Subject: Palletizing robot for our packing halls

We run end-of-line packing under contract in food and feed plants. Much of the stacking is still done by hand, and people are hard to find. We want a palletizing robot: an arm that rides up and down a fixed column and swings its jointed links level. We would take about 100 a year. We run and repair them ourselves. It should be a middle-priced machine.

It must carry 50 kg, gripper included, at 2,000 mm from its first swinging axis. The load's centre may hang 300 mm under the tool face and 100 mm to one side. We need seven full cycles a minute. The tool face must work from 650 to 2,200 mm above the floor. A conveyor arrives in front, and a pallet of 1,200 x 1,000 mm stands on each side. Our grippers fit ISO 9409-1-100-6-M8.

The halls leave 3.6 m of height and 600 x 750 mm of floor for the foot. The machine may weigh 1,000 kg without its control cabinet. The concrete is old and uneven. Each place has 400 V three-phase for up to 6.2 kW, and air at 6 bar. Flour and feed dust settle on everything. We provide the fence.

If power or air fails, neither the arm nor the load may come down. One fitter must be able to change any motor on site, wherever the arm has stopped, without a crane.

---

## What the load does to the machine

With the payload's centre 100 mm beyond the flange, it tilts the shoulder with 50 × 9.81 × 2.1 = 1,030 N m. The arm's own weight brings this to about 1,820 N m. That moment, more than the turning torque, sizes the shoulder.

About 263 kg moves up and down: 263 × 9.81 = 2.58 kN to hold, all the time.

Seven cycles a minute leave 8.6 s each. I plan 7.5 s of motion and 1.1 s for gripping. The longest lift is 1,000 mm in 2.0 s, which with soft ends peaks at 785 mm/s. The lift is therefore laid out for 800 mm/s.

## Reaching two pallets

Two links of 1,000 mm give the reach. Folded by 135° they bring the flange to 2 × 1,000 × cos 67.5° = 765 mm from the shoulder. Links of 1,200 and 800 would stop at 850 mm.

With a pallet's centre 1,300 mm beside the shoulder axis, its nearest edge is at 800 mm and its farthest corner at 1,897 mm. Both are inside the range, with the shoulder turning no more than 90° of its ±100°.

## Choices that shape the layout

| Question | Chosen | Rejected, and why |
|---|---|---|
| Lift drive | Rack and pinion | Ball screw, 40 mm with 40 mm lead: needs 1,200 rpm, but over 2.3 m with one end clamped and the other supported it may run at only about 1,040; more would need both ends clamped in line on a welded column |
| Weight of the arm | Motor and brake hold it | Counterweight for the bare 213 kg: 800 + 213 exceeds 1,000 kg |
| Elbow drive | Motor on the elbow | Belt from the shoulder: saves 4.6 kg at 1 m, under 2 % of the shoulder's inertia, and adds a wearing part |
| Shoulder reducer | Cycloidal size 100, tilting rating 2,700 N m | Size 60, 2,000 N m: the lift's ramp of 1.4 m/s² already brings 2,080 |

## Column and lift

The column is a 250 x 300 x 12.5 hollow section, 3,000 mm long. About 2.9 kN m bends it. With the carriage at the top, it lets the flange sink by 0.5 mm. Its width carries two size 35 rails 250 mm apart, and the cables rise inside it.

Four long blocks stand 316 mm apart in height. At full reach they share about 2.4 kN m, so each upper block is pulled with 2,400 / 0.316 / 2 = 3.8 kN.

A 27-tooth, module 3 pinion climbs the rack behind a 10:1 planetary gearbox. An eccentric shifts the gearbox by up to 0.5 mm either way to set the backlash.

Working travel is 1,900 mm. Limit switches trip 95 mm before the lower buffer and 45 mm before the upper. The quick stop needs about 86 and 25 mm.

## Torque on each axis

| Axis | Needed | Available |
|---|---|---|
| Lift | 2.58 kN held; 2,580 + (263 + 82 for the motor's rotor) × 1.4 = 3.06 kN on the ramp | 14.3 × 10 × 0.95 / 0.0405 = 3.35 kN rated; drive limit 4.0 kN |
| Shoulder | 324 kg m² × 2.7 rad/s² = 870 N m at the ends of a swing, before the elbow's share | 6 × 140 × 0.8 = 672 N m rated, 2,016 peak; reducer peak 2,500 |
| Elbow | 67 kg m² × 3.6 rad/s² = 240 N m for its own swing; the shoulder's swing adds to this for moments | 3.18 × 120 × 0.8 = 305 N m rated, 915 peak |
| Wrist | 2.7 kg m² × 8 rad/s² = 22 N m for a 600 x 400 carton; its centre 100 mm aside can add 50 × 10 × 0.1 = 50 N m for moments | 1.27 × 50 × 0.6 = 38 N m rated, 114 peak; reducer peak 127 |

The wrist uses a flat strain wave reducer. Its crossed-roller bearing takes 258 N m. With the load hung as the brief says and accelerated sideways at 10 m/s², it sees about 210 N m. The controller must hold the flange to that, in a quick stop too.

## When an axis overruns

The turning axes have soft limits from absolute encoders and no limit switches. Behind these stand polyurethane dampers, at ±102° on the shoulder and ±137° on the elbow.

The shoulder's damper faces 324 × 2.09² / 2 = 710 J. I estimate 66 kN on it, still to be tested. The forearm's stop dog passes 4 mm under the upper arm.

## Materials and processes at 100 a year

| Pieces | Material | Process and what it asks |
|---|---|---|
| Column, rail strips, rack strip | S355 for the column, S235 for the strips | Sawn. Column and rail strips are welded and stress relieved, the rack strip is screwed on, then all seats are milled in one set-up |
| Base plate, gussets, top plate | S235 | Flame or laser cut, welded |
| Carriage plate | S355 | Laser cut, both faces milled |
| Shoulder bracket, upper arm, forearm | Ductile iron | Sand cast, the two arms round a core: draft, run-out ribs, stock on seats. Hubs, stop lugs and cable room come in one piece |
| Motor adapters, reducer covers, tool flange | C45 | Turned, drilled |
| Pinion | 42CrMo4 | Turned, hobbed, hardened, bore ground |
| Covers, bellows guides, cheeks | DC01 | Laser cut, bent where needed |
| Arm lids | Aluminium 5052 | Laser cut, tapped |

Motors, gearbox, reducers, rails, rack, bellows, cable chain and junction box are bought.

## Dust, grease and cables

Two bellows cover rails and rack. The lower closes to 156 mm, where a fully squeezed buffer leaves it 230, and opens to 2,682, where it needs 2,350. Lip seals and O-rings close the reducers. A five-way block greases the four guide blocks and a felt pinion.

Power, signals and air enter at the column's back, rise inside it and cross to the carriage in a chain of 100 mm radius. The 16 mm trunks bend there at 6.3 diameters, so they must be cables rated for that. Corrugated conduits loop over shoulder and elbow.

The gripper valve is bistable, with a non-return valve in its supply, so a closed gripper stays closed.

## Building and repairing it

Rails, rack and carriage go on with the column lying on its back. It is then stood up, jacked level and bedded on epoxy grout, 3 mm thick over the floor's highest spot. The arm follows, then harnesses and covers.

The lift's brake sits in its motor. Before that motor comes off, a toothed chock is clamped on the rack under the carriage and its screw is run up against the plate. The chock is kept on the column's back.

## Check against the brief

| Target | Verdict |
|---|---|
| 50 kg at 2,000 mm | Met by calculation; in a quick stop the shoulder bearing sees 2,590 of 2,700 N m if the ramp is held to 4.1 m/s², to be measured before release, and in a stop on the brake alone about 3,400 of a momentary 5,400 |
| Seven cycles a minute | 7.5 s of motion planned with a shoulder swing of 80°; the pallets' rear corners need more: their times must be worked out from the conveyor's place, then tested |
| Tool face 650 to 2,200 mm | Met: 585 to 2,485 |
| Two pallets and conveyor | Met with pallet centres 1,300 mm beside the shoulder, and the conveyor's pick-up 765 to 2,000 mm in front of it |
| Tool face standard | Met: six M8 on a 100 mm circle, 63 mm recess; threads are blind, 12 mm deep |
| Height 3.6 m | Met: 3,203 mm over the lifting lug |
| Foot 600 x 750 mm | Met: 540 x 660; the chain and its bracket overhang it by 85 mm on the left, above the floor |
| 1,000 kg | Met: about 800 kg |
| 400 V, 6.2 kW; air 6 bar | The motors' ratings add up to 3 + 1.8 + 1 + 0.4 = 6.2 kW, which a cycle never asks for all at once; peak input to be tested. The wrist's 230 V drive also needs a neutral, to be confirmed for each place. Air comes in through an 8 mm line; whether that is enough must be worked out from the gripper's air use |
| Old, uneven concrete | The grout bed fills the hollows, but their depth isn't known: each floor must be measured and more grout ordered to suit, as 3 mm alone takes the one litre listed; the anchors' hold to be tested at their 25 kN preload |
| Dust | Bellows and seals fitted; life to be tested. Missed for explosive dust: the machine has no approval for it. Flour and feed dust can explode, so the strictest dust zone it is built for must be settled before the model is released, and each hall's zone before a robot goes there; in a zone 22 the whole machine must meet category 3D, moving parts and bellows included, and the motors and all other electrical parts must be versions for it, which cost more and may be larger |
| Nothing comes down | Arm: the brake holds 22 × 10 / 0.0405 = 5.4 kN against 2.58. Load: the valve keeps its place, which holds a gripper that clamps with air; leakage to be tested. A vacuum gripper needs a reserve of its own |
| Motor change on site | Met for lift (11 kg, the heaviest), shoulder and elbow, from a platform when the carriage is high: the chock fits down to the lower buffer, which carries the carriage beyond that. For this the rack reaches down to 237 mm above the floor. Ending 104 mm higher, it would serve the working travel but leave no room for the chock in the lower overrun, where 263 kg could then drop by up to 100 mm onto the buffer. The wrist motor comes off only after gripper and tool flange, so one fitter's work isn't shown there: the buyer must give the gripper's weight, and a support for it isn't in the model yet |
| Middle price | Not costed: bought parts and castings must be priced before release |

The model doesn't yet have the motors, bellows and other parts that a zone 22 would need.

Weak spots:

- An unbraked shoulder crash at full load can tilt the reducer beyond its momentary 5,400 N m. The damper is then renewed and the reducer checked. This stays open: a damper with more stroke, or a larger reducer, must be worked out.
- With the shoulder at -100°, an elbow overrunning -137° meets chain and column while its damper is still giving. Its stop must come earlier, or the shoulder stand farther out from the column, before release.
- The lift motor covers the gearbox screws, so resetting the backlash means fitting the chock and taking the motor off.
- Room for gripper and load around the column is left to the controller.

design.py (build123d, millimetres) builds the pieces and their assembly, and ends with product, the parts list, where each made piece names the folder of its shop programs. Its other words: bodies: what moves as one, the first standing still; joins: how the copies of a body hold; joints: a tree, each at 0 in the pose drawn; stops: copies that meet at the end of a range; loops: pins that close a linkage; couples: gears, screws, belts and cables; cables: drawn only; order: each copy with the way it comes from, and how far; show: about six seconds of the product at work; stands: false if it is held, hung or bolted down; mounted: what a wall, door or bench holds; slings: cloth or cord fast to two bodies; yearly: how many are made in a year; spec: the ratings, loads, sizes and flows of such a product; drives: what moves each axis; tools: tool points with their payload. Part 1 of 5:

FILE: design.py
"""Column-mounted palletizing SCARA robot: lift, shoulder, elbow and wrist; 50 kg at 2,000 mm."""
import math
from functools import cache

from build123d import *


# ---------------------------------------------------------------- axes and pose
LIFT_Z, LIFT_DOWN, LIFT_UP = 1152, 500, 1400  # middle of the carriage, and its working travel from there
OVERRUN_DOWN, OVERRUN_UP, SWITCH_LATE = 100, 50, 5  # from the ends of that travel to the buffers, and to the limit switches
LIFT_ENDS = (-LIFT_DOWN - OVERRUN_DOWN, LIFT_UP + OVERRUN_UP)
SHOULDER_OUT = 250  # from the carriage face to the shoulder axis
UPPER_L, FORE_L = 1000, 1000
SHOULDER_POSE, ELBOW_POSE = -19.5, -135  # from straight ahead
SHOULDER_LIMIT, ELBOW_LIMIT, WRIST_LIMIT = 100, 135, 360  # inside these the arm clears column and chain
SHOULDER_STOP, ELBOW_STOP = 102, 137  # where the arms meet their dampers
PAYLOAD_KG = 50

# ---------------------------------------------------------------- shop standards
PITCH = {3: 0.5, 4: 0.7, 5: 0.8, 6: 1, 8: 1.25, 10: 1.5, 12: 1.75, 16: 2}
TAP_DRILL = {3: 2.5, 4: 3.3, 5: 4.2, 6: 5, 8: 6.8, 10: 8.5, 12: 10.2, 16: 14}
CLEARANCE = {3: 3.4, 4: 4.5, 5: 5.5, 6: 6.6, 8: 9, 10: 11, 12: 13.5, 16: 18}
COUNTERBORE = {6: 11, 8: 14, 10: 17.5, 12: 20}
CAP_HEAD = {3: (5.5, 2.5), 4: (7, 3), 5: (8.5, 4), 6: (10, 5), 8: (13, 6), 10: (16, 8), 12: (18, 10)}  # ISO 4762: head, key
BUTTON_HEAD = {4: (7.6, 2.2, 2.5), 5: (9.5, 2.75, 3), 6: (10.5, 3.3, 4)}  # ISO 7380: head, height, key
POINT = 0.3  # a 118 degree drill's point, in diameters
LEAD_IN, FIT = 0.8, 0.04  # chamfer of seats; what a spigot is under its seat
RUN = 0.05  # running gap inside bought units
DRAFT, CAST_STOCK, CAST_FILLET = math.tan(math.radians(1.2)), 3, 3
ROOT_GATE_FLAT, WRIST_GATE_FLAT = 1, 0.6  # where the gates of the arms are dressed off
DRAIN_D = 9  # drain holes of the castings, which also take the fixture's screws
DOWEL_D, DOWEL_L, DOWEL_DEPTH = 8, 16, 9
DOWEL_SLOT_L = 10  # where a pilot or a first dowel locates the piece, the dowel that clocks it stands in a slot
EDGE_BREAK, RIM_R = 0.5, 1  # on cut edges and on cast rims that a hand meets
GAUGE_D, GAUGE_DEPTH, GAUGE_L = 8, 3, 26  # pin that sets an axis' zero, and its grooves
RING_CORD, RING_GROOVE_W, RING_GROOVE_DEPTH = 2, 2.8, 1.6

# ---------------------------------------------------------------- base and column (its front face is y = 0)
BASE_W, BASE_FRONT, BASE_REAR, BASE_T, BASE_R = 540, -120, 540, 30, 45
ANCHOR_X, ANCHOR_EDGE, ANCHOR_ROWS, ANCHOR_L = 198, 35, 4, 65
LEVEL_X, LEVEL_YS = 235, (-5, 440)  # they only jack the base while it is grouted
GROUT_T, GROUT_INSET = 3, 5  # bed under the base, as thick as over the floor's highest spot
BASE_TOP = GROUT_T + BASE_T
TOW_DEPTH, STRAP_AT, STRAP_WASHER = 24, (12, -109), (6.4, 18, 1.6)  # a screw beside the towing hole takes the bonding strap of the fence
COLUMN_W, COLUMN_D, COLUMN_WALL, COLUMN_R, COLUMN_L = 250, 300, 12.5, 20, 3000  # section
GUSSET_H, GUSSET_FOOT, GUSSET_TOP, GUSSET_T, GUSSET_SNIPE, GUSSET_R = 790, 125, 64, 12, 12, 12
GUSSET_INSET, REAR_GUSSET_X = 36, 90  # rear pair
TOP_Z = BASE_TOP + COLUMN_L
TOP_T, TOP_LIP = 15, 10
HEAD_W, HEAD_FRONT, HEAD_REAR, HEAD_T = 352, -104, 10, 2
HEAD_Z, HEAD_SIDE_H, HEAD_ARCH = 2950, 103, 14
HEAD_SCREW_YS = (-75, -25)
VENT_L, VENT_W, VENT_Y = 160, 16, -62  # breather of the bellows
HOOD_W, HOOD_T, HOOD_H, HOOD_SCREW_X, HOOD_SCREW_Y = 206, 2, 83, 75, -24
HOOD_FOLD = ((-15, 1), (-40, 1), (-40, HOOD_H), (-78, HOOD_H), (-100, 50), (-100, 26))  # middle of the sheet
LUG_W, LUG_T, LUG_Y, LUG_H, LUG_LOW, LUG_EYE_R, LUG_CORNER, LUG_HOLE = 248, 16, 12, 155, 123, 77, 55, 50
HATCH_Y, HATCH_Z, HATCH_D = 200, 2925, 76  # hand hole for drawing in the cables
HATCH_COVER_W, HATCH_COVER_H, HATCH_COVER_RISE, HATCH_FOOT, HATCH_T = 150, 160, 24, 20, 1.5
HATCH_SCREW_Y = 55
INLET_Z, INLET_D, INLET_SMALL_D = 300, 76, 26  # connector plate on the back
INLET_W, INLET_H, INLET_T, INLET_SCREWS = 150, 200, 5, (62, 85)
SOCKET_Z, SOCKET_CUT, SOCKET_SCREWS = 42, (65, 35), (41.5, 16)  # heavy-duty size 10B: 83 x 32
INLET_AIR_X, INLET_EARTH_X, UNION_THREAD = 48, -48, 14
OUTLET_Y, OUTLET_Z, OUTLET_D = 158, 1332, 52  # where the cables leave for the chain
COLUMN_EARTH_AT = (105, 1297)  # y, z of the earth screw
EARTH_WASHER_T, EARTH_LUG_T, EARTH_BARREL_X, EARTH_BARREL_H = 0.7, 1, 9, 12

# ---------------------------------------------------------------- lift guides and rack
RAIL_X, RAIL_W, RAIL_H, RAIL_PITCH, RAIL_HOLES, RAIL_Z, RAIL_END = 125, 34, 29, 80, 34, 240, 20  # profile rail size 35
STRIP_IN, STRIP_OUT, STRIP_BAR, STRIP_T, STRIP_SEAT, STRIP_HOLES, STRIP_Z = 45, 25, 25, 24, 20, 18, 60
STRIP_L = STRIP_HOLES * RAIL_PITCH
GUIDE_LEG, GUIDE_T, GUIDE_SCREW_PITCH, GUIDE_SCREW_Y = 22, 2, 400, -9
BLOCK_W, BLOCK_L, BLOCK_BODY_L, BLOCK_H, BLOCK_SKIRT, BLOCK_SCREWS, BLOCK_ROW = 70, 138, 106, 55, 9.5, (25, 36), 158
MODULE, PINION_TEETH, RACK_TEETH, BACKLASH = 3, 27, 243, 0.2
PINION_X, PINION_Z = -15, -142  # on the carriage
PINION_R, RACK_L = MODULE * PINION_TEETH / 2, RACK_TEETH * math.pi * MODULE
RACK_W, RACK_BACK, RACK_SCREW_X, RACK_SCREWS, RACK_TEETH_BELOW = 29, 26, 17, 18, 82  # the service chock still fits under a carriage that touches its lower buffer
RACK_X, RACK_Z = PINION_X + PINION_R, LIFT_Z + PINION_Z - RACK_TEETH_BELOW * math.pi * MODULE
RACK_BAR, RACK_STRIP_X, RACK_STRIP_T, RACK_SEAT, RACK_STRIP_L, RACK_STRIP_SINK = 40, 5, 39, 36, 2300, 9
PINION_HUB_D, PINION_HUB_L, PINION_W, PINION_BORE, PINION_KEY, PINION_KEY_TO = 55, 18, 32, 32, 10, 19.3  # key DIN 6885
PINION_FILLET, KEYWAY_R, END_WASHER_D, END_WASHER_T = 1.5, 0.5, 44, 6
FELT_TEETH, FELT_ANGLE, FELT_W, FELT_AXLE_D, FELT_COLLAR_D, FELT_COLLAR_H = 17, 120, 28, 12, 20, 10  # greases the pinion
STOP_X, STOP_W, STOP_LUG_L, STOP_LUG_Z, STOP_SCREW_X, STOP_SCREW_IN, STOP_SINK = -45, 50, 62, 247, 13, 11, 14  # square lugs; z of their striking faces
CHOCK_W, CHOCK_H, CHOCK_WEB, CHOCK_JAW, CHOCK_JAW_L, CHOCK_PLAY, CHOCK_Z = 90, 50, 35, 16, 25, 2, 1000  # service chock, kept at this height on the column's back
CHOCK_TEETH, CHOCK_SCREW_ZS, CHOCK_STOW_X, CHOCK_JACK_Y, CHOCK_JACK_L, CHOCK_CLAMP_L = 5, (12, 35), 18, -21, 60, 30
BUFFER_D, BUFFER_H, BUFFER_Y, BUFFER_BLOCK_L, BUFFER_BLOCK_T = 50, 50, -42, 70, 30  # a buffer gives 35
SWITCH_X, SWITCH_D, SWITCH_L, SWITCH_OUT, SWITCH_GAP = 10, 12, 50, 8, 2
FLAG_L, FLAG_T, FLAG_FOOT, FLAG_W, FLAG_SCREW_X, FLAG_SCREW_Z = 140, 2, 28, 22, -17, 50  # covers a switch to the end of the buffer's stroke

# ---------------------------------------------------------------- bellows and cable chain
BELLOWS_W, BELLOWS_FRONT, BELLOWS_REAR, FOLD_DEPTH, CLOTH = 340, -98, -23, 24, 1
CLOSED_PITCH, OPEN_PITCH = 2.3, 40  # what one fold closes and opens to
UPPER_FOLDS, LOWER_FOLDS, STACKED_FOLDS, OPENING_FOLDS = 58, 67, 32, 12  # the lowest folds lie stacked, and the next open by degrees
CHEEK_REAR = -28  # cheeks and frames pass the bellows guides by 6
FRAME_T, FRAME_BAND, FRAME_SCREW_XS, FRAME_SCREW_Y, FRAME_SINK = 3, 20, (-140, -70, 70, 140), -88, 9
CHAIN_X, CHAIN_FRONT_Y, CHAIN_W, CHAIN_H, CHAIN_WALL, CHAIN_SIDE, CHAIN_FIXED_Z = -311, -27, 78, 44, 6, 10, 1191
LINK_L, LINK_TURN, LINK_PLAY, LINK_PIN_D, LINK_GAP = 52, 30, 1, 12, 0.2
LINK_COUNT, LINKS_HANGING, LINKS_IN_BEND = 31, 15, 180 // LINK_TURN  # hanging: from the fixed end down to the bend
CHAIN_REAR_Y = CHAIN_FRONT_Y + LINK_L / math.tan(math.radians(LINK_TURN / 2))
FIXED_END_L, MOVING_END_L, CHAIN_FOOT, CHAIN_SCREW_X, CHAIN_SCREW_IN = 60, 110, 6, 20, 20
CHAIN_ARM_T, CHAIN_ARM_FOOT, CHAIN_ARM_Z0, CHAIN_ARM_Z1, CHAIN_ARM_SCREW_Y, CHAIN_ARM_EDGE = 5, 64, 1207, 1362, 42, 25
CHAIN_BRACKET_T, CHAIN_BRACKET_W, CHAIN_BRACKET_LIP, CHAIN_BRACKET_Z0, CHAIN_BRACKET_HALF = 5, 94, 50, -187, 57

# ---------------------------------------------------------------- carriage (measured from the middle of its face)
CARRIAGE_W, CARRIAGE_H, CARRIAGE_T, BLOCK_SEAT = 336, 496, 24, 23
CARRIAGE_Y = -(STRIP_SEAT + BLOCK_H + BLOCK_SEAT)
BLOCK_SEAT_X, BLOCK_SINK = 80, 9
BLANKING_SCREWS = ((RAIL_X, -BLOCK_ROW), (-132, -203))  # x, z
CHEEK_T, CHEEK_SCREW_ZS = 2, (-215, -35, 35, 215)
GEARBOX_D, GEARBOX_L, GEARBOX_PILOT, GEARBOX_PCD, GEARBOX_COLLAR, GEARBOX_SHAFT_END = 112, 130, 110, 130, 14, 63  # frame 115
GEARBOX_SQUARE, GEARBOX_CORNERS, GEARBOX_FLANGE_T, GEARBOX_RATIO = 115, 146, 12, 10
GEARBOX_SHIFT, ECCENTRIC_D, ECCENTRIC_FLATS, ECCENTRIC_FLAT_H, ECCENTRIC_BORE = 0.5, 20, 17, 5, 8.2  # sets the rack's backlash
GREASE_X, GREASE_Z, GREASE_L, GREASE_SIDE, GREASE_WAYS, GREASE_PITCH, GREASE_SCREW_X = 17, -229, 92, 20, 5, 12, 40
GREASE_SLOT = (70, 14)
LINE_D, LINE_PITCH, LINE_BEND, LINE_X = 4, 4.5, 12, 77.5  # grease lines; they rise behind the plate at LINE_X
CHANNEL_Z, CHANNEL_W, CHANNEL_DEPTH, CHANNEL_HALF, CHANNEL_TOP = -222, 14, 6, 83, -187  # sunk in the plate, they pass lug and rack
CHANNEL_COVER, CHANNEL_COVER_T, CHANNEL_SCREW_XS, CHANNEL_SCREW_Z = (-19, 68, -240, -201), 1.5, (5, 61), -207  # left, right, low, high
CLIP_W, CLIP_T, CLIP_SCREW_X, CLIP_ZS = 10, 1, 65, (-178, -106, -20, 62)
JOINT_Z = 56  # top of the reducers' case flanges
BRACKET_D = 224
BRACKET_BACK_W, BRACKET_TOP, BRACKET_FRONT_LOW, BRACKET_REAR_LOW = 280, 20, -78, -123
BRACKET_WALL, BRACKET_ROOF, BRACKET_BACK_WALL, BRACKET_POCKET_Y, BRACKET_PARTING, BRACKET_EDGE_R = 12, 18, 22, 88, 12, 4  # walls
BRACKET_SCREW_XS, BRACKET_SCREW_ZS, BRACKET_DOWEL_X, BRACKET_DOWEL_Z = (-100, -40, 40, 100), (-100, -8), 70, -54
ZERO_PLUG_ANGLE, ZERO_PLUG_Z = -55, 6

# ---------------------------------------------------------------- junction box, from the middle of its back, with z outward
BOX_Z, BOX_L, BOX_H, BOX_DEPTH, BOX_T, BOX_R, BOX_LID_H = 164, 260, 160, 71, 4, 6, 20
BOX_CORNER, BOX_SCREWS, BOX_LID_SCREWS, BOX_FOOT, BOX_LID_SINK = (94, 60), (103, 70), (120, 70), 10, 7
GASKET_W, GASKET_T, GASKET_GROOVE = 3, 3, 2.1
MOUNT_L, MOUNT_W, MOUNT_T, MOUNT_SCREWS = 184, 146, 3, (60, 66)
TERMINAL_Y, TERMINALS, TERMINAL_PITCH, TERMINAL_L, TERMINAL_H, TERMINAL_SCREW_X = -34, 24, 5.2, 49, 43, 72  # on a top-hat rail 35 x 7.5
BOARD_Y, BOARD_L, BOARD_W, BOARD_T, BOARD_EDGE, BOARD_POST, POST_STUD = 38, 176, 64, 1.6, 4, 8, 4
BOARD_LANE, BOARD_PLUG_H, CELL_BESIDE = 33, 10, 16  # each encoder has a lane of its own: plug and cell
BOARD_PLUGS = {"trunk": (-78, 0), "tool": (79, 0)} | {axis: ((k - 1.5) * BOARD_LANE - 7, 0) for k, axis in enumerate(("lift", "shoulder", "elbow", "wrist"))}
CELL_PEGS, CELL_PEG_D, TRUNK_PEGS, TRUNK_PEG_D = (6, 23.2), 2.6, (2.4, 19.5), 1  # holder for an AA cell; Micro-Fit 3.0 header
BOX_ENTRY_AT = {"signal trunk": (25, -1, 46, 48), "power trunk": (25, -1, 12, 48), "air": (16, -1, -16, 58), "lift": (32, -1, -40, 30),
                "shoulder": (32, 1, 8, 46), "box": (32, 1, -38, 46)}  # thread, side, y, z
BOX_EARTH_AT = (28, 17)

# ---------------------------------------------------------------- shoulder and elbow drive: cycloidal reducers of size 100 and 60, with their seats and covers
CYCLOIDS = {
    "shoulder": dict(case_d=208, pilot=176, case_pcd=193, seat_depth=58, carrier_d=150, carrier_pcd=122, carrier_screws=12, bearing=(140, 164, 10.5),
                     pin_circle_r=78, discs_bottom=-55, wheel_teeth=42, post_r=48, post_d=22, cam_d=36, journal_d=26, vent_angle=-120, inlet_r=68),
    "elbow": dict(case_d=183, pilot=152, case_pcd=168, seat_depth=50, carrier_d=126, carrier_pcd=100, carrier_screws=8, bearing=(116, 140, 10.5),
                  pin_circle_r=66, discs_bottom=-47, wheel_teeth=36, post_r=40, post_d=18, cam_d=30, journal_d=22, vent_angle=-135, inlet_r=50),
}
CASE_FLANGE_T, CASE_SCREWS, CASE_TOP = 18, 16, -8
CARRIER_UP = 28  # the carrier's face stands so far over the case flange
RING_PINS, PIN_D, ECCENTRIC = 40, 6, 1.2
INPUT_TEETH, WHEEL_MODULE, WHEEL_SHIFT, WHEEL_W = 12, 1.5, 0.3, 8
DISCS_TOP, DISC_GAP, POST_ANGLES, SLEEVE_D = -25.5, 0.3, (60, 120, 240, 300), 32
COVER_T, COVER_SPIGOT, COVER_PLAY, COVER_HOLLOW, COVER_SCREWS = 8, 8, 0.2, 2, 8
CARRIER_RECESS, FLOOR_Z, WELL_D, FLOOR_BORE = 4, 32, 176, 70
ADAPTER_D, ADAPTER_T, ADAPTER_SPIGOT, ADAPTER_BORE, ADAPTER_PCD, ADAPTER_RECESS, ADAPTER_RING_Z = 172, 16, 15, 40, 148, 4, -7
INPUT_SEAL, LIP_PRESS = (32, 47, 7), 0.8  # DIN 3760
CARRIER_RING = 76
PLUG_THREAD, SEAL_WASHER_T, VENT_Z, VENT_PLUG_L = 10, 1, 13, 8  # grease goes in at the cover; the air over it breathes through a hole in the arm

# ---------------------------------------------------------------- end stops of shoulder and elbow: a damper block on each side of a cast lug
DAMPER_BACK, DAMPER_BORE, DAMPER_THREAD, SEAT_RISE, STOP_EDGE_R = 5, 11, 14, 3, 4  # steel back; bore for a screw's head; depth of its thread
DOG_X, DOG_L, DOG_W, DOG_H = 100, 58, 64, 28  # on the forearm, between the elbow's dampers; its cast top passes under the upper arm
# A damper's size, along the radius, upright and thick; where it begins; its seat's angle from the lug's middle, and distance from the axis; the lug behind it; its screws
STOPS = {
    "shoulder": dict(wide=40, high=50, thick=65, inner=116, angle=20, aside=20, heel=0, screws=(0, 12)),
    "elbow": dict(wide=55, high=25, thick=45, inner=98, angle=180 - ELBOW_STOP, aside=45 + DOG_W / 2, heel=12, screws=(14, 0)),
}

# ---------------------------------------------------------------- upper arm (z = 0 is its underside)
UPPER_H, UPPER_ROOT_W, UPPER_TIP_W, UPPER_WALL, UPPER_BLEND, UPPER_EDGE_R, UPPER_PARTING = 98, 142, 120, 8, 40, 5, 10  # widths
ROOT_D, ROOT_H, ROOT_RIM_END, BEAM_FOOT, BEAM_START, UPPER_ROOM_END = BRACKET_D, 40, 70, 20, 80, 104
COLLAR_D, COLLAR_LOW, COLLAR_SLANT = 202, 55, 116
PAD_H, PAD_MARGIN, LID_W, LID_THICK, LID_R, LID_SCREW_Y, LID_SCREW_IN, WINDOW_W, WINDOW_IN, WINDOW_R = 2, 2, 68, 5, 8, 27, 10, 38, 20, 10
ROOT_LID_L, ELBOW_LID_L, WRIST_LID_L = 150, 330, 270
ENTRY_D, ROOT_LID_ENTRIES, ELBOW_LID_ENTRIES, WRIST_LID_ENTRIES = 32, (-28,), (-15, 105), (23,)  # thread; x on each lid
UPPER_LIDS = ((286, ROOT_LID_L), (695, ELBOW_LID_L))  # middle, length
STRIKER_H, STRIKER_TIP, STRIKER_KNEE, STRIKER_END = 50, 160, (200, 76, 200), (310, 62)  # wedge on each side, whose rear face meets a damper
COUPLING_X, COUPLING_DROP, COUPLING_L, COUPLING_SCREW_X = -120, 44, 40, 13  # under the elbow's lid, where the forearm's harness plugs in
SHOULDER_ZERO, ZERO_ANGLE = -35, -90  # the shoulder is zeroed there, elbow and wrist straight; side of the elbow's grooves

# ---------------------------------------------------------------- forearm (z = 0 is the top of its drum) and wrist
DRUM_D, DRUM_H, DRUM_EDGE_R, FORE_PARTING = 194, 93, 2.5, -42
FORE_TOP, FORE_WALL, FORE_EDGE_R = -8, 7, 8
FORE_ROWS = ((50, 134, -77), (130, 106, -76), (230, 99, -75), (600, 91, -71), (760, 88, -74), (900, 88, -78), (985, 100, -80))  # x, width, underside
FORE_ROOM = (106, 940)
RIB_T, RIB_ROOT, RIB_TIP = 24, (30, 176), (400, 90)  # x, width over both ribs
MARK_DEPTH, MARK_H = 1.2, 34
FORE_LIDS = ((245, ROOT_LID_L), (695, WRIST_LID_L))
VALVE_X, VALVE_Y, VALVE_L, VALVE_W, VALVE_H, VALVE_SCREW_X = -55, -8, 90, 18, 38, 32  # under the wrist's lid
PORT_X, PORT_D, PORT_H, PORT_HOLE = 11, 14, 7, 15  # its two work ports stand up through the lid
TOOL_SOCKET_AT, TOOL_SOCKET_THREAD = (70, -9), 16  # in the same lid, behind the conduit
WRIST_D, WRIST_LOW, WRIST_WELL_D, WRIST_FLOOR, WRIST_SEAT_DEPTH = 113, -84, 86, -48, 22
WAVE_D, WAVE_PILOT, WAVE_FLANGE_T, WAVE_PCD, WAVE_SCREWS, WAVE_OUT, WAVE_RATIO = 110, 72, 15, 102, 12, -17, 50  # strain wave size 25
WAVE_HUB_D, WAVE_OUT_PCD, WAVE_OUT_SCREWS, WAVE_OUT_BORE, WAVE_BEARING = 80, 46, 6, 20, (76, 94, 9)
WRIST_GAUGE_R, WRIST_GAUGE_DEPTH = 60, 20  # the gauge pin goes through a notch of the flange into the forearm
TOOL_D, TOOL_T, TOOL_HUB_T, TOOL_SPIGOT, TOOL_RING_Z, TOOL_SINK, WAVE_RING_Z = 125, 19, 22, 8, 26, 17.5, 14
TOOL_PCD, TOOL_SCREWS, TOOL_RECESS_D, TOOL_RECESS, TOOL_THREAD_DEPTH = 100, 6, 63, 6, 12  # ISO 9409-1-100-6-M8

# ---------------------------------------------------------------- servo motors
# square, flange thickness, pilot, bolt circle, screw, shaft, its length, key, end thread, body, whole length, end bell, cap, rotor
MOTORS = {
    "lift": (130, 12, 110, 145, 8, 24, 55, 8, 8, 165, 205, 112, 80, 62),
    "shoulder": (110, 10, 95, 130, 8, 19, 55, 6, 5, 143, 183, 86, 62, 68),
    "elbow": (100, 10, 95, 115, 8, 19, 55, 6, 5, 128, 168, 86, 62, 48),
    "wrist": (60, 7, 50, 70, 5, 14, 30, 5, 4, 84, 103, 59, 58, 28),
}
POWER_PLUG, SIGNAL_PLUG, WRIST_PLUG = (23, 27, 45), (17, 21, 38), (23, 40, 42)  # thread, outside, length
SOCKET_COLLAR, SOCKET_THREAD, POWER_SOCKET_DOWN, SIGNAL_SOCKET_DOWN = 4, 9, 48, 16
WRIST_SOCKET_X, WRIST_SOCKET_Z = 80, -62
SEAM, CAP_SCREW_IN, REAR_CHAMFER = 0.8, 8, 30  # joints of a motor's shields; screws of its cap; slope of its rear shield, in degrees
ANGLE_RISE, TWIN_Y, TWIN_L, TWIN_W, TWIN_T, TWIN_SCREW_Z = 30, 47, 76, 18, 22, 31  # angle plugs of the shoulder motor, and the twin clamp behind them
LEAD_BRACKET_T, LEAD_FOOT_X, LEAD_FOOT_YS, LEAD_SCREW_X, LEAD_SCREW_IN = 4, -57, (10, 50), -64, 9  # carries that clamp
CONDUIT_D, TRUNK_D, POWER_D, SIGNAL_D, TOOL_LEAD_D, AIR_D, SENSOR_D = 32, 16, 10, 7, 6, 8, 4
GLAND_THREAD, GLAND_H, CLAMP_L = 8, 24, 14
FITTING_BORE, FITTING_FLOOR, FITTING_H = 26, 10, 32
# Each line's diameter and its place across the chain, in a motor's gland and round the inside of a conduit
CHAIN_LANES = {"power": (TRUNK_D, -19, 0), "signal": (TRUNK_D, -1, 0), "air": (AIR_D, 14, 0), "earth": (SENSOR_D, 24, 0)}
GLAND_LANES = {"power": (POWER_D, 5, 0), "signal": (SIGNAL_D, -6, 0)}
CONDUIT_ANGLES = {"elbow power": (POWER_D, 0), "elbow signal": (SIGNAL_D, 72), "wrist power": (SIGNAL_D, 126), "air": (AIR_D, 186), "tool": (TOOL_LEAD_D, 239), "wrist signal": (SIGNAL_D, 288)}

UP, DOWN, LEFT, RIGHT, FRONT, BACK = (0, 0, 1), (0, 0, -1), (-1, 0, 0), (1, 0, 0), (0, -1, 0), (0, 1, 0)
SIDES = (-1, 1)
CUT = Mode.SUBTRACT


# ================================================================ features
def facing(at, normal):
    """A place on a face; holes and screws go in against the normal."""
    return Plane(origin=at, z_dir=normal, x_dir=(0, 1, 0) if abs(normal[0]) > 0.99 else (1, 0, 0) if abs(normal[0]) < 0.01 else UP).location


def polar(radius, degrees):
    return radius * math.cos(math.radians(degrees)), radius * math.sin(math.radians(degrees))


def circle_of(pcd, count, z, normal, start=0, x=0):
    return [Pos(x, 0, 0) * facing((*polar(pcd / 2, start + 360 * k / count), z), normal) for k in range(count)]


def four(a, b):
    return [(i * a, j * b) for i in SIDES for j in SIDES]


def outline(*corners, plane=Plane.XY):
    """A sketch through corners (u, v) or (u, v, radius)."""
    with BuildSketch(plane) as sketch:
        Polygon(*[c[:2] for c in corners], align=None)
        for u, v, radius in (c for c in corners if len(c) == 3):
            fillet(sketch.vertices().sort_by_distance((u, v, 0))[0], radius)
    return sketch.sketch


def folded(middle, t, r):
    """The corners of a bent sheet's section, from the line along its middle."""
    ways = [(Vector(b) - Vector(a)).normalized() for a, b in zip(middle, middle[1:])]
    sides = {1: [], -1: []}
    for point, before, after in zip(middle, ways[:1] + ways, ways + ways[-1:]):
        mitre = (before + after) / (1 + before.dot(after))
        turn = before.cross(after).Z
        for side, corners in sides.items():
            corner = (point[0] - side * mitre.Y * t / 2, point[1] + side * mitre.X * t / 2)
            corners.append(corner if abs(turn) < 1e-6 else (*corner, r if turn * side > 0 else r + t))
    return sides[1] + sides[-1][::-1]


@cache
def revolved(corners):
    with BuildPart() as body:
        revolve(outline(*corners, plane=Plane.XZ), Axis.Z)
    return body.part


def turned(*corners, mode=Mode.ADD):
    """Revolves the corners (radius, z) about each current location."""
    add(revolved(corners), mode=mode)


def rod(d, z0, z1, mode=Mode.ADD):
    with Locations((0, 0, (z0 + z1) / 2)):
        Cylinder(d / 2, abs(z1 - z0), mode=mode)


def block(x0, x1, y0, y1, z0, z1, mode=Mode.ADD):
    with Locations(((x0 + x1) / 2, (y0 + y1) / 2, (z0 + z1) / 2)):
        Box(abs(x1 - x0), abs(y1 - y0), abs(z1 - z0), mode=mode)


def hexagon(flats, z0, z1, mode=Mode.ADD):
    with BuildSketch(Plane.XY.offset(z0)) as sketch:
        RegularPolygon(flats / 2, 6, major_radius=False)
    extrude(sketch.sketch, z1 - z0, mode=mode)


def drilled(places, d, depth):
    with Locations(*places):
        rod(d, 0, -depth, CUT)


def counterbored(places, thread, sink, depth):
    drilled(places, COUNTERBORE[thread], sink)
    drilled(places, CLEARANCE[thread], depth)


def drill_depth(thread, depth):
    return depth + 3 * PITCH[thread]


def tapped(places, thread, depth):
    """Blind threads, drilled three pitches deeper."""
    r, core, deep = thread / 2, TAP_DRILL[thread] / 2, drill_depth(thread, depth)
    with Locations(*places):
        turned((0, 0), (r, 0), (r, -depth), (core, -depth), (core, -deep), (0, -deep - 2 * POINT * core), mode=CUT)


def reamed(places, depth=DOWEL_DEPTH):
    """Blind dowel holes."""
    r, core = DOWEL_D / 2, DOWEL_D / 2 - 0.1
    with Locations(*places):
        turned((0, 0), (r, 0), (r, -depth), (core, -depth), (core, -depth - 1), (0, -depth - 1 - 2 * POINT * core), mode=CUT)


def dowel_plan(place):
    """A slot along the place's x; its flanks are a slip fit on the dowel."""
    with BuildSketch(Plane(place)) as plan:
        SlotOverall(DOWEL_SLOT_L, DOWEL_D + FIT)
    return plan.sketch


def slotted(places, depth=DOWEL_DEPTH):
    """Dowel slots, with their lead-in."""
    for place in places:
        extrude(dowel_plan(place), -depth, mode=CUT)
        chamfer(edges_on(dowel_plan(place).wire()), EDGE_BREAK)


def edges_on(shape):
    return edges().filter_by(lambda e: shape.distance_to(e.position_at(0.5)) < 0.01)


def cut_edges(t):
    """Where the two sides of a sheet of this thickness meet its cut faces."""
    narrow = [e for f in faces().filter_by(lambda f: 2 * f.area / f.outer_wire().length < t) for e in f.edges()]
    return [e for e in narrow if narrow.count(e) == 1]


def rim(x, d, low, high=None):
    """The edges that run round the upright axis at x, at about this diameter, at one height or between two."""
    def near(p):
        return abs(math.hypot(p.X - x, p.Y) - d / 2) < 2.2 and low - 0.1 < p.Z < (high or low) + 0.1

    return edges().filter_by(GeomType.LINE, reverse=True).filter_by(lambda e: all(near(e.position_at(u)) for u in (0, 0.5, 1)))


def seat(place, d, depth, clear=0):
    """A bored seat with its lead-in; clear takes away what stands over its mouth."""
    r = d / 2
    over = [(0, clear), (r + LEAD_IN, clear)] if clear else [(0, 0)]
    with Locations(place):
        turned(*over, (r + LEAD_IN, 0), (r, -LEAD_IN), (r, -depth), (0, -depth), mode=CUT)


def ring_groove(bore, z):
    """On a spigot, for an O-ring that seals in this bore; the cord is squeezed by a fifth."""
    root, out, half = bore / 2 - RING_GROOVE_DEPTH, bore / 2 + 1, RING_GROOVE_W / 2
    turned((root, z - half), (out, z - half), (out, z + half), (root, z + half), mode=CUT)


def gauge_plan(place):
    """A groove for the gauge pin, whose axis is at this place; it opens along the place's x."""
    with BuildSketch(Plane(place)) as plan:
        with Locations((GAUGE_D, 0)):
            SlotOverall(3 * GAUGE_D, GAUGE_D)
    return plan.sketch


def gear_sketch(module, teeth, z, shift=0.0, backlash=0.1, start=0.0):
    """An involute wheel, 20 degrees, with a tooth at the angle start."""
    angle, pitch_r = math.radians(20), module * teeth / 2
    base, tip, root = pitch_r * math.cos(angle), pitch_r + module * (1 + shift), pitch_r - module * (1.25 - shift)
    at_base = (math.pi * module / 2 + 2 * shift * module * math.tan(angle) - backlash) / (2 * pitch_r) + math.tan(angle) - angle

    def half(r):
        roll = math.acos(min(base / r, 1))
        return math.degrees(at_base - math.tan(roll) + roll)

    foot, step = max(base, root + 0.4 * module), 360 / teeth
    waist, root_half = (foot + tip) / 2, min(half(foot) + 0.07 * step, 0.44 * step)
    with BuildSketch(Plane.XY.offset(z)) as sketch:
        with BuildLine():
            for a in (start + k * step for k in range(teeth)):
                for side in SIDES:
                    Line(polar(root, a + side * root_half), polar(foot, a + side * half(foot)))
                    ThreePointArc(*[polar(r, a + side * half(r)) for r in (foot, waist, tip)])
                ThreePointArc(polar(tip, a - half(tip)), polar(tip, a), polar(tip, a + half(tip)))
                Line(polar(root, a + root_half), polar(root, a + step - root_half))
        make_face()
    return sketch.sketch


def beam_section(x, width, top, bottom, parting, radius):
    """A cast beam's section, widest at the parting."""
    half = [(width / 2 - DRAFT * (parting - bottom), bottom, radius), (width / 2, parting), (width / 2 - DRAFT * (top - parting), top, radius)]
    return outline(*half, *[(-c[0], *c[1:]) for c in half[::-1]], plane=Plane.YZ.offset(x))


def box_section(x, width, top, bottom, radius):
    with BuildSketch(Plane.YZ.offset(x)) as sketch:
        with Locations((0, (top + bottom) / 2)):
            RectangleRounded(width, top - bottom, radius)
    return sketch.sketch


# ================================================================ hole patterns
ANCHOR_PITCH = (BASE_REAR - BASE_FRONT - 2 * ANCHOR_EDGE) / (ANCHOR_ROWS - 1)
ANCHORS = [facing((s * ANCHOR_X, BASE_FRONT + ANCHOR_EDGE + k * ANCHOR_PITCH, BASE_T), UP) for s in SIDES for k in range(ANCHOR_ROWS)]
LEVELLERS = [facing((s * LEVEL_X, y, BASE_T), UP) for s in SIDES for y in LEVEL_YS]
TOW_HOLE = [facing((0, BASE_FRONT, BASE_T / 2), FRONT)]
STRAP_THREAD = [facing((*STRAP_AT, BASE_T), UP)]


def frame_screws(z, normal, y=0):
    return [facing((x, FRAME_SCREW_Y - y, z), normal) for x in FRAME_SCREW_XS]


def head_screws(z):
    return [facing((s * (HEAD_W / 2 - HEAD_T), y, z), (s, 0, 0)) for s in SIDES for y in HEAD_SCREW_YS]


HOOD_SCREWS = [facing((s * HOOD_SCREW_X, HOOD_SCREW_Y, TOP_T), UP) for s in SIDES]
BUFFER_ZS = [LIFT_Z + end + s * STOP_LUG_Z for s, end in zip(SIDES, LIFT_ENDS)]
CHAIN_ARM_Y = CHAIN_REAR_Y + CHAIN_H / 2 + CHAIN_FOOT
HATCH_SCREW_Z = (HATCH_COVER_H + HATCH_FOOT) / 2

# On the column, measured from the floor
INLET = facing((0, COLUMN_D, INLET_Z), BACK)
HATCH = facing((-COLUMN_W / 2, HATCH_Y, HATCH_Z), LEFT)
OUTLET = facing((-COLUMN_W / 2, OUTLET_Y, OUTLET_Z), LEFT)
INLET_OPENINGS = [INLET * Pos(0, s * SOCKET_Z) for s in SIDES]
INLET_SMALL_OPENINGS = [INLET * Pos(x, 0) for x in (INLET_AIR_X, INLET_EARTH_X)]
INLET_EARTH = INLET * facing((INLET_EARTH_X, 0, 0), DOWN)
COLUMN_EARTH = facing((-COLUMN_W / 2, *COLUMN_EARTH_AT), LEFT)
INLET_HOLES = [INLET * Pos(x, y) for x, y in four(*INLET_SCREWS)]
HATCH_HOLES = [HATCH * Pos(x, y) for x, y in four(HATCH_SCREW_Y, HATCH_SCREW_Z)]
CHAIN_ARM_HOLES = [facing((-COLUMN_W / 2, CHAIN_ARM_Y + CHAIN_ARM_SCREW_Y, z), LEFT) for z in (CHAIN_ARM_Z0 + CHAIN_ARM_EDGE, CHAIN_ARM_Z1 - CHAIN_ARM_EDGE)]
SWITCH_HOLES = [facing((SWITCH_X, 0, LIFT_Z + s * (travel + SWITCH_LATE + FLAG_L / 2)), FRONT) for s, travel in zip(SIDES, (LIFT_DOWN, LIFT_UP))]
CHOCK = Pos(0, COLUMN_D + CHOCK_WEB, CHOCK_Z)
CHOCK_HOLES = [facing((CHOCK_STOW_X, 0, z), BACK) for z in CHOCK_SCREW_ZS]
CHOCK_STOW_THREADS = [CHOCK * p * Pos(0, 0, -CHOCK_WEB) for p in CHOCK_HOLES]
SOCKET_HOLES = [facing((x, s * SOCKET_Z + y, INLET_T), UP) for s in SIDES for x, y in four(*SOCKET_SCREWS)]

RAIL_ZS = [RAIL_END + k * RAIL_PITCH for k in range(RAIL_HOLES)]
STRIP_THREADS = [facing((0, -STRIP_SEAT, (k + 0.5) * RAIL_PITCH - STRIP_L / 2), FRONT) for k in range(STRIP_HOLES)]
STRIP_SIDE_THREADS = [facing((STRIP_OUT, GUIDE_SCREW_Y, k * GUIDE_SCREW_PITCH), RIGHT) for k in (-1.5, -0.5, 0.5, 1.5)]
GUIDE_HOLES = [Pos(0, 0, s * STRIP_L / 2) * p for s in SIDES for p in STRIP_SIDE_THREADS]
RACK_ZS = [(k + 0.5) * RACK_L / RACK_SCREWS for k in range(RACK_SCREWS)]
RACK_THREADS = [facing((RACK_SCREW_X, -RACK_SEAT, z - RACK_L / 2), FRONT) for z in RACK_ZS]
RACK_STRIP = Pos(RACK_X, 0, RACK_Z + RACK_L / 2)
RACK_STRIP_HOLES = [Pos(0, 0, RACK_L / RACK_SCREWS / 2) * p for p in RACK_THREADS[:-1]]
RACK_STRIP_THREADS = [RACK_STRIP * p * Pos(0, 0, -RACK_SEAT) for p in RACK_STRIP_HOLES]

# On the carriage plate
BLOCK_PLACES = four(RAIL_X, BLOCK_ROW)
BLOCK_HOLES = [facing((x + i, 0, z + j), FRONT) for x, z in BLOCK_PLACES for i, j in four(*BLOCK_SCREWS)]
GEARBOX = facing((PINION_X, 0, PINION_Z), BACK)
GEARBOX_THREADS = [GEARBOX * p for p in circle_of(GEARBOX_PCD, 4, 0, DOWN)]
BRACKET_HOLES = [facing((x, CARRIAGE_T, JOINT_Z + z), BACK) for x in BRACKET_SCREW_XS for z in BRACKET_SCREW_ZS]
PLATE_DOWELS = [facing((s * BRACKET_DOWEL_X, 0, JOINT_Z + BRACKET_DOWEL_Z), FRONT) for s in SIDES]
BLOCK_DOWELS = [facing((RAIL_X - (BLOCK_W + DOWEL_D) / 2, BLOCK_SEAT, s * BLOCK_ROW), BACK) for s in SIDES]  # the right-hand blocks lie against them
LUG_THREADS = [facing((STOP_X + x, CARRIAGE_T, z), BACK) for x, z in four(STOP_SCREW_X, STOP_LUG_Z - STOP_SCREW_IN)]
FLAG_THREADS = [facing((FLAG_SCREW_X, CARRIAGE_T, s * FLAG_SCREW_Z), BACK) for s in SIDES]
FELT_THREAD = [GEARBOX * Pos(*polar(MODULE * (PINION_TEETH + FELT_TEETH) / 2, -FELT_ANGLE), CARRIAGE_T)]
ECCENTRIC_THREAD = [facing((PINION_X - (GEARBOX_CORNERS + ECCENTRIC_D) / 2, 0, PINION_Z + GEARBOX_SHIFT), FRONT)]
BOX_THREADS = [facing((x, 0, BOX_Z + z), FRONT) for x, z in four(*BOX_SCREWS)]
BLANKING_THREADS = [facing((x, 0, z), FRONT) for x, z in BLANKING_SCREWS]
GREASE_THREADS = [facing((GREASE_X + s * GREASE_SCREW_X, 0, GREASE_Z), FRONT) for s in SIDES]
CHANNEL_THREADS = [facing((x, CARRIAGE_T, CHANNEL_SCREW_Z), BACK) for x in CHANNEL_SCREW_XS]
CLIP_THREADS = [facing((s * CLIP_SCREW_X, CARRIAGE_T, z), BACK) * Rot(0, 0, 90 - 90 * s) for s in SIDES for z in CLIP_ZS]
CHEEK_THREADS = [facing((s * CARRIAGE_W / 2, CARRIAGE_T / 2, z), (s, 0, 0)) for s in SIDES for z in CHEEK_SCREW_ZS]
PLATE_FRAME_THREADS = [p for s in SIDES for p in frame_screws(s * CARRIAGE_H / 2, (0, 0, s), CARRIAGE_Y)]

# In the junction box, and on its mounting plate
BOX_HOLES = [Pos(x, y, BOX_FOOT) for x, y in four(*BOX_SCREWS)]
BOX_LID_THREADS = [Pos(x, y, BOX_DEPTH) for x, y in four(*BOX_LID_SCREWS)]
MOUNT_THREADS = [Pos(x, y, BOX_FOOT) for x, y in four(*MOUNT_SCREWS)]
BOX_EARTH = facing((-BOX_L / 2, *BOX_EARTH_AT), LEFT)
BOX_ENTRIES = {name: (thread, facing((s * BOX_L / 2, y, z), (s, 0, 0))) for name, (thread, s, y, z) in BOX_ENTRY_AT.items()}
TERMINAL_THREADS = [Pos(s * TERMINAL_SCREW_X, TERMINAL_Y, MOUNT_T) for s in SIDES]
BOARD_HOLES = [(x, s * (BOARD_W / 2 - BOARD_EDGE)) for x in (BOARD_EDGE - BOARD_L / 2, BOARD_PLUGS["elbow"][0], BOARD_L / 2 - BOARD_EDGE) for s in SIDES]
BOARD_THREADS = [Pos(x, BOARD_Y + y, MOUNT_T) for x, y in BOARD_HOLES]
CELLS = {axis: (BOARD_PLUGS[axis][0] + CELL_BESIDE, 0) for axis in MOTORS}


class Cycloid:
    """The sizes and hole patterns of one cycloidal reducer, and of what holds and closes it."""

    def __init__(self, axis, x, rim_d):
        vars(self).update(CYCLOIDS[axis], axis=axis, x=x)
        self.ratio, self.crank_r = RING_PINS * self.wheel_teeth // INPUT_TEETH, WHEEL_MODULE * (INPUT_TEETH + self.wheel_teeth) / 2
        self.disc_t, self.bearing_zs = (DISCS_TOP - self.discs_bottom) / 2, (DISCS_TOP, self.discs_bottom - self.bearing[2])
        self.ring_z, self.carrier_end, self.case_end, self.input_end = [self.discs_bottom - under for under in (10, 15, 17, 25)]
        self.recess_d, self.skirt_d, self.cover_d, self.hollow_d = self.case_d + 1, self.pilot + 24, self.pilot + 22, self.pilot - 16
        self.case_threads = circle_of(self.case_pcd, CASE_SCREWS, -CASE_FLANGE_T, UP, 180 / CASE_SCREWS)
        self.cover_holes = circle_of((self.pilot + self.cover_d) / 2, COVER_SCREWS, -COVER_T, DOWN)
        self.cover_threads = [Pos(0, 0, COVER_T - self.seat_depth) * p for p in self.cover_holes]
        self.inlet = circle_of(2 * self.inlet_r, 1, -COVER_T, DOWN)  # beside the lift motor, so that a grease gun reaches it
        self.carrier_threads = circle_of(self.carrier_pcd, self.carrier_screws, 0, UP, 180 / self.carrier_screws)
        self.carrier_holes = [Pos(x, 0, FLOOR_Z) * p for p in self.carrier_threads]
        self.dowel = Pos(0, self.carrier_pcd / 2)
        self.motor_threads = circle_of(MOTORS[axis][3], 4, ADAPTER_T, UP, 45)
        self.vent, self.vent_l = Pos(x, 0, VENT_Z) * facing((*polar(rim_d / 2, self.vent_angle), 0), (*polar(1, self.vent_angle), 0)), (rim_d - FLOOR_BORE) / 2 + 1


SHOULDER, ELBOW = REDUCERS = Cycloid("shoulder", 0, ROOT_D), Cycloid("elbow", UPPER_L, COLLAR_D)


class Stop:
    """The sizes of one axis' end stop, and its places on the casting: the lug's foot, the dampers' seats and their threads."""

    def __init__(self, axis, foot):
        vars(self).update(STOPS[axis], foot=foot)
        self.tall = SEAT_RISE + self.high
        self.seats = [foot * Rot(0, 0, s * self.angle) * facing((self.inner + self.wide / 2, -s * self.aside, SEAT_RISE + self.high / 2), (0, s, 0)) for s in SIDES]
        self.holes = [Pos(s * self.screws[0], s * self.screws[1]) for s in SIDES]
        self.threads = [place * hole for place in self.seats for hole in self.holes]


BRACKET_STOP, ARM_STOP = Stop("shoulder", Pos(0, 0, BRACKET_TOP) * Rot(0, 0, 90)), Stop("elbow", Pos(UPPER_L, 0) * Rot(0, 180, 0))


def turn(u, v, degrees):
    return tuple(Vector(u, v).rotate(Axis.Z, degrees))[:2]


def upper_width(x):
    return UPPER_ROOT_W + (UPPER_TIP_W - UPPER_ROOT_W) * x / UPPER_L


def gauge(x, z, angle, radius):
    return Pos(x, 0, z) * Rot(0, 0, angle) * Pos(radius, 0)


# In the shoulder bracket
BRACKET_THREADS = [facing((x, SHOULDER_OUT, z), BACK) for x in BRACKET_SCREW_XS for z in BRACKET_SCREW_ZS]
BRACKET_DOWELS = [facing((s * BRACKET_DOWEL_X, SHOULDER_OUT, BRACKET_DOWEL_Z), BACK) for s in SIDES]
BRACKET_DRAINS = [facing((x, y, BRACKET_TOP), UP) for x in (-70, 70) for y in (130, 200)]
ZERO_PLUG = facing((*polar(BRACKET_D / 2, ZERO_PLUG_ANGLE), ZERO_PLUG_Z), (*polar(1, ZERO_PLUG_ANGLE), 0))
SHOULDER_GAUGE_R, ELBOW_GAUGE_R = [(d + GAUGE_D) / 2 - GAUGE_DEPTH for d in (BRACKET_D, DRUM_D)]
BRACKET_GAUGE = gauge(0, BRACKET_TOP, ZERO_PLUG_ANGLE, SHOULDER_GAUGE_R)  # the zero plug screws the gauge pin into this groove

# In the arms
ARM_AXES = [c.x for c in REDUCERS]
CARRIER_HOLES = SHOULDER.carrier_holes + ELBOW.carrier_holes
ADAPTER_THREADS = [p for x in ARM_AXES for p in circle_of(ADAPTER_PCD, 4, FLOOR_Z, UP, 0, x)]
ARM_DOWELS = [c.dowel * facing((c.x, 0, CARRIER_RECESS), DOWN) * Rot(0, 0, 90) for c in REDUCERS]  # their slots point to the pilots
ARM_MOTOR_PILOT = MOTORS["elbow"][2]
WRIST_MOTOR_PILOT, WRIST_MOTOR_PCD = MOTORS["wrist"][2:4]
ADAPTER_HOLES = circle_of(ADAPTER_PCD, 4, ADAPTER_T, UP)
LEAD_THREADS = [Pos(LEAD_SCREW_X, y - s * LEAD_SCREW_IN, ADAPTER_T) for s, y in zip(SIDES, LEAD_FOOT_YS)]
UPPER_GAUGES = [gauge(0, 0, ZERO_PLUG_ANGLE + 90 - SHOULDER_ZERO, SHOULDER_GAUGE_R), gauge(UPPER_L, 0, ZERO_ANGLE, ELBOW_GAUGE_R)]

FORE_GAUGE, TOOL_GAUGE = gauge(0, 0, ZERO_ANGLE, ELBOW_GAUGE_R), gauge(0, 0, 180, WRIST_GAUGE_R)
WRIST_GAUGE = [facing((FORE_L - WRIST_GAUGE_R, 0, WRIST_LOW), DOWN)]
COUPLING_HOLES = [Pos(COUPLING_X + s * COUPLING_SCREW_X, 0, LID_THICK) for s in SIDES]
VALVE_HOLES = [Pos(VALVE_X + s * VALVE_SCREW_X, VALVE_Y, LID_THICK) for s in SIDES]
PORT_HOLES = [Pos(VALVE_X + s * PORT_X, VALVE_Y, LID_THICK) for s in SIDES]
TOOL_SOCKET = Pos(*TOOL_SOCKET_AT, LID_THICK)
WRIST_MOTOR_THREADS = circle_of(WRIST_MOTOR_PCD, 4, WRIST_FLOOR, UP, 45, FORE_L)
WAVE_THREADS = circle_of(WAVE_PCD, WAVE_SCREWS, WRIST_LOW, DOWN, 180 / WAVE_SCREWS, FORE_L)
TOOL_THREADS = circle_of(TOOL_PCD, TOOL_SCREWS, 0, DOWN, 180 / TOOL_SCREWS)
TOOL_DOWEL = circle_of(TOOL_PCD, 1, 0, DOWN)
TOOL_HOLES = circle_of(WAVE_OUT_PCD, WAVE_OUT_SCREWS, TOOL_RECESS, DOWN)
HUB_DOWEL = Pos(0, WAVE_OUT_PCD / 2)  # clocks the flange on the reducer
HUB_SLOT = [HUB_DOWEL * facing((0, 0, TOOL_RECESS), DOWN) * Rot(0, 0, 90)]


def lid_screws(length, x=0, z=LID_THICK):
    return [facing((x + i, j, z), UP) for i, j in four(length / 2 - LID_SCREW_IN, LID_SCREW_Y)]


UPPER_LID_THREADS = [p for x, length in UPPER_LIDS for p in lid_screws(length, x, UPPER_H + PAD_H)]
FORE_LID_THREADS = [p for x, length in FORE_LIDS for p in lid_screws(length, x, FORE_TOP + PAD_H)]


def fore_row(x):
    """Width and underside of the forearm, on a smooth curve through its rows."""
    k = max(i for i, row in enumerate(FORE_ROWS[:-1]) if row[0] <= x)
    a, b = FORE_ROWS[k:k + 2]
    step, t = b[0] - a[0], (x - a[0]) / (b[0] - a[0])

    def slope(i, column):
        rates = [(q[column] - p[column]) / (q[0] - p[0]) for p, q in zip(FORE_ROWS, FORE_ROWS[1:])][max(i - 1, 0):i + 1]
        return 2 * rates[0] * rates[-1] / (rates[0] + rates[-1]) if rates[0] * rates[-1] > 0 else 0

    return [(1 - t) ** 2 * ((1 + 2 * t) * a[c] + t * step * slope(k, c)) + t * t * ((3 - 2 * t) * b[c] + (t - 1) * step * slope(k + 1, c)) for c in (1, 2)]


UPPER_DRAINS = [facing((x + s * (ROOT_LID_L / 2 - 2 * WINDOW_IN), 0, 0), DOWN) for x, _ in UPPER_LIDS for s in SIDES]
FORE_DRAINS = [facing((u, 0, fore_row(u)[1] - 1), DOWN) for x, length in FORE_LIDS for u in (x - length / 2 + 2 * WINDOW_IN, x + length / 2 - 2 * WINDOW_IN)]


# ================================================================ the welded column
def make_base_plate(dressed=True):
    with BuildPart() as plate:
        with BuildSketch():
            with Locations((0, (BASE_FRONT + BASE_REAR) / 2)):
                RectangleRounded(BASE_W, BASE_REAR - BASE_FRONT, BASE_R)
        extrude(amount=BASE_T)
        if dressed:
            chamfer(plate.edges().group_by(Axis.Z)[-1], EDGE_BREAK)
        drilled(ANCHORS, CLEARANCE[16], BASE_T)
        drilled(LEVELLERS, 16, BASE_T)
        tapped(TOW_HOLE, 12, TOW_DEPTH)
        tapped(STRAP_THREAD, 6, 12)
        tapped(frame_screws(BASE_T, UP), 4, 10)
    return plate.part


def make_column():
    """Stands with its front face on y = 0 and its foot at the top of the base plate."""
    with BuildPart() as column:
        with BuildSketch(Plane.XY.offset(BASE_TOP)):
            with Locations((0, COLUMN_D / 2)):
                RectangleRounded(COLUMN_W, COLUMN_D, COLUMN_R)
                RectangleRounded(COLUMN_W - 2 * COLUMN_WALL, COLUMN_D - 2 * COLUMN_WALL, COLUMN_R - COLUMN_WALL, mode=CUT)
        extrude(amount=COLUMN_L)
        for places, d in ((INLET_OPENINGS, INLET_D), (INLET_SMALL_OPENINGS, INLET_SMALL_D), ([HATCH], HATCH_D), ([OUTLET], OUTLET_D),
                          (INLET_HOLES + [COLUMN_EARTH], 6), (HATCH_HOLES, 5), (CHAIN_ARM_HOLES + RACK_STRIP_THREADS + CHOCK_STOW_THREADS, 8), (SWITCH_HOLES, SWITCH_D)):
            drilled(places, d, COLUMN_WALL)
    return column.part


def unwelded(point):
    """A gusset's edges along base and column stay square for their fillets."""
    return point.X > 1 and point.Y > GUSSET_SNIPE


def make_gusset(dressed=True):
    with BuildPart() as gusset:
        extrude(outline((GUSSET_SNIPE, 0), (GUSSET_FOOT, 0), (GUSSET_TOP, GUSSET_H, GUSSET_R), (0, GUSSET_H), (0, GUSSET_SNIPE)), GUSSET_T, dir=UP)
        if dressed:
            chamfer(gusset.edges().filter_by(Plane.XY).filter_by(lambda e: unwelded(e.center())), EDGE_BREAK)
    return gusset.part


def make_rail_strip():
    """Seat and shoulder for a size 35 profile rail."""
    with BuildPart() as strip:
        section = outline((-STRIP_IN, 0), (STRIP_OUT, 0), (STRIP_OUT, -STRIP_SEAT), (-RAIL_W / 2, -STRIP_SEAT), (-RAIL_W / 2, -STRIP_T), (-STRIP_IN, -STRIP_T))
        extrude(section, STRIP_L / 2, both=True)
        drilled(STRIP_THREADS, 8, STRIP_SEAT)
        tapped(STRIP_SIDE_THREADS, 5, 10)
    return strip.part


def make_rack_strip():
    """x = 0 is the rack's pitch line; it is screwed on after welding, which leaves the torch its way to the rail strip beside it."""
    outer = RACK_STRIP_X + RACK_BAR
    with BuildPart() as strip:
        section = outline((RACK_STRIP_X, 0), (outer, 0), (outer, -RACK_STRIP_T), (RACK_BACK, -RACK_STRIP_T), (RACK_BACK, -RACK_SEAT), (RACK_STRIP_X, -RACK_SEAT))
        extrude(section, RACK_STRIP_L / 2, both=True)
        tapped(RACK_THREADS, 8, 18)
        counterbored(RACK_STRIP_HOLES, 8, RACK_STRIP_SINK, RACK_SEAT)
    return strip.part


def make_buffer_block():
    with BuildPart() as piece:
        block(-STOP_W / 2, STOP_W / 2, -BUFFER_BLOCK_L, 0, -BUFFER_BLOCK_T, 0)
        drilled([Pos(0, BUFFER_Y)], 10, BUFFER_BLOCK_T)
    return piece.part


def make_top_plate(dressed=True):
    half, front, narrow, rear = HEAD_W / 2 - HEAD_T, HEAD_FRONT + HEAD_T, COLUMN_W / 2 + TOP_LIP, COLUMN_D + TOP_LIP
    right = [(half, front, 6), (half, HEAD_REAR), (narrow, HEAD_REAR, 10), (narrow, rear, COLUMN_R + TOP_LIP)]
    with BuildPart() as plate:
        extrude(outline(*right, *[(-c[0], *c[1:]) for c in right[::-1]]), TOP_T, dir=UP)
        if dressed:
            chamfer(plate.edges().filter_by(Plane.XY), EDGE_BREAK)
        with BuildSketch():
            with Locations((0, VENT_Y)):
                SlotOverall(VENT_L, VENT_W)
        extrude(amount=TOP_T, mode=CUT)
        drilled(frame_screws(0, DOWN), 4, TOP_T)
        drilled(HOOD_SCREWS, 5, TOP_T)
        tapped(head_screws(TOP_T / 2), 5, 10)
    return plate.part


def make_lifting_lug():
    eye = (LUG_EYE_R - LUG_W / 2, LUG_H - LUG_EYE_R)
    with BuildPart() as lug:
        with BuildSketch():
            add(outline((-LUG_W / 2, 0), (LUG_W / 2, 0), (LUG_W / 2, LUG_LOW, LUG_CORNER), (eye[0], LUG_LOW), eye, (-LUG_W / 2, eye[1])))
            with Locations(eye):
                Circle(LUG_EYE_R)
                Circle(LUG_HOLE / 2, mode=CUT)
        extrude(amount=LUG_T)
    return lug.part


# ================================================================ covers and brackets of the column
def make_head_cover(dressed=True):
    x, y, flat = (HEAD_W - HEAD_T) / 2, HEAD_FRONT + HEAD_T / 2, HEAD_W / 2 - 4 * HEAD_T
    with BuildPart() as cover:
        extrude(outline(*folded([(-x, HEAD_REAR), (-x, y), (x, y), (x, HEAD_REAR)], HEAD_T, 2 * HEAD_T)), HEAD_SIDE_H, dir=UP)
        with BuildSketch(Plane.XZ.offset(-HEAD_FRONT)):
            with BuildLine():
                ThreePointArc((-flat, HEAD_SIDE_H), (0, HEAD_SIDE_H + HEAD_ARCH), (flat, HEAD_SIDE_H))
                Line((-flat, HEAD_SIDE_H), (flat, HEAD_SIDE_H))
            make_face()
        extrude(amount=HEAD_T, dir=BACK)
        if dressed:
            chamfer(cut_edges(HEAD_T), EDGE_BREAK)
        drilled([p * Pos(0, 0, HEAD_T) for p in head_screws(TOP_Z + TOP_T / 2 - HEAD_Z)], CLEARANCE[5], HEAD_T)
    return cover.part


def make_top_hood():
    """Keeps dust out of the bellows' breather."""
    with BuildPart() as hood:
        extrude(outline(*folded(HOOD_FOLD, HOOD_T, HOOD_T), plane=Plane.YZ), HOOD_W / 2, both=True)
        drilled([Pos(0, 0, HOOD_T - TOP_T) * p for p in HOOD_SCREWS], CLEARANCE[5], HOOD_T)
    return hood.part


def make_hatch_cover():
    low, high, half = HATCH_T / 2, HATCH_COVER_RISE - HATCH_T / 2, HATCH_COVER_H / 2 - 2 * HATCH_T
    end = HATCH_COVER_H / 2 + HATCH_FOOT
    with BuildPart() as cover:
        section = folded([(-end, low), (-half, low), (-half, high), (half, high), (half, low), (end, low)], HATCH_T, HATCH_T)
        extrude(outline(*section, plane=Plane.YZ), HATCH_COVER_W / 2, both=True)
        drilled([Pos(x, y, HATCH_T) for x, y in four(HATCH_SCREW_Y, HATCH_SCREW_Z)], CLEARANCE[5], HATCH_T)
    return cover.part


CHOCK_LEFT = -RACK_BACK - CHOCK_JAW
CHOCK_THREADS = [facing((-RACK_SCREW_X, 0, z), BACK) for z in CHOCK_SCREW_ZS]
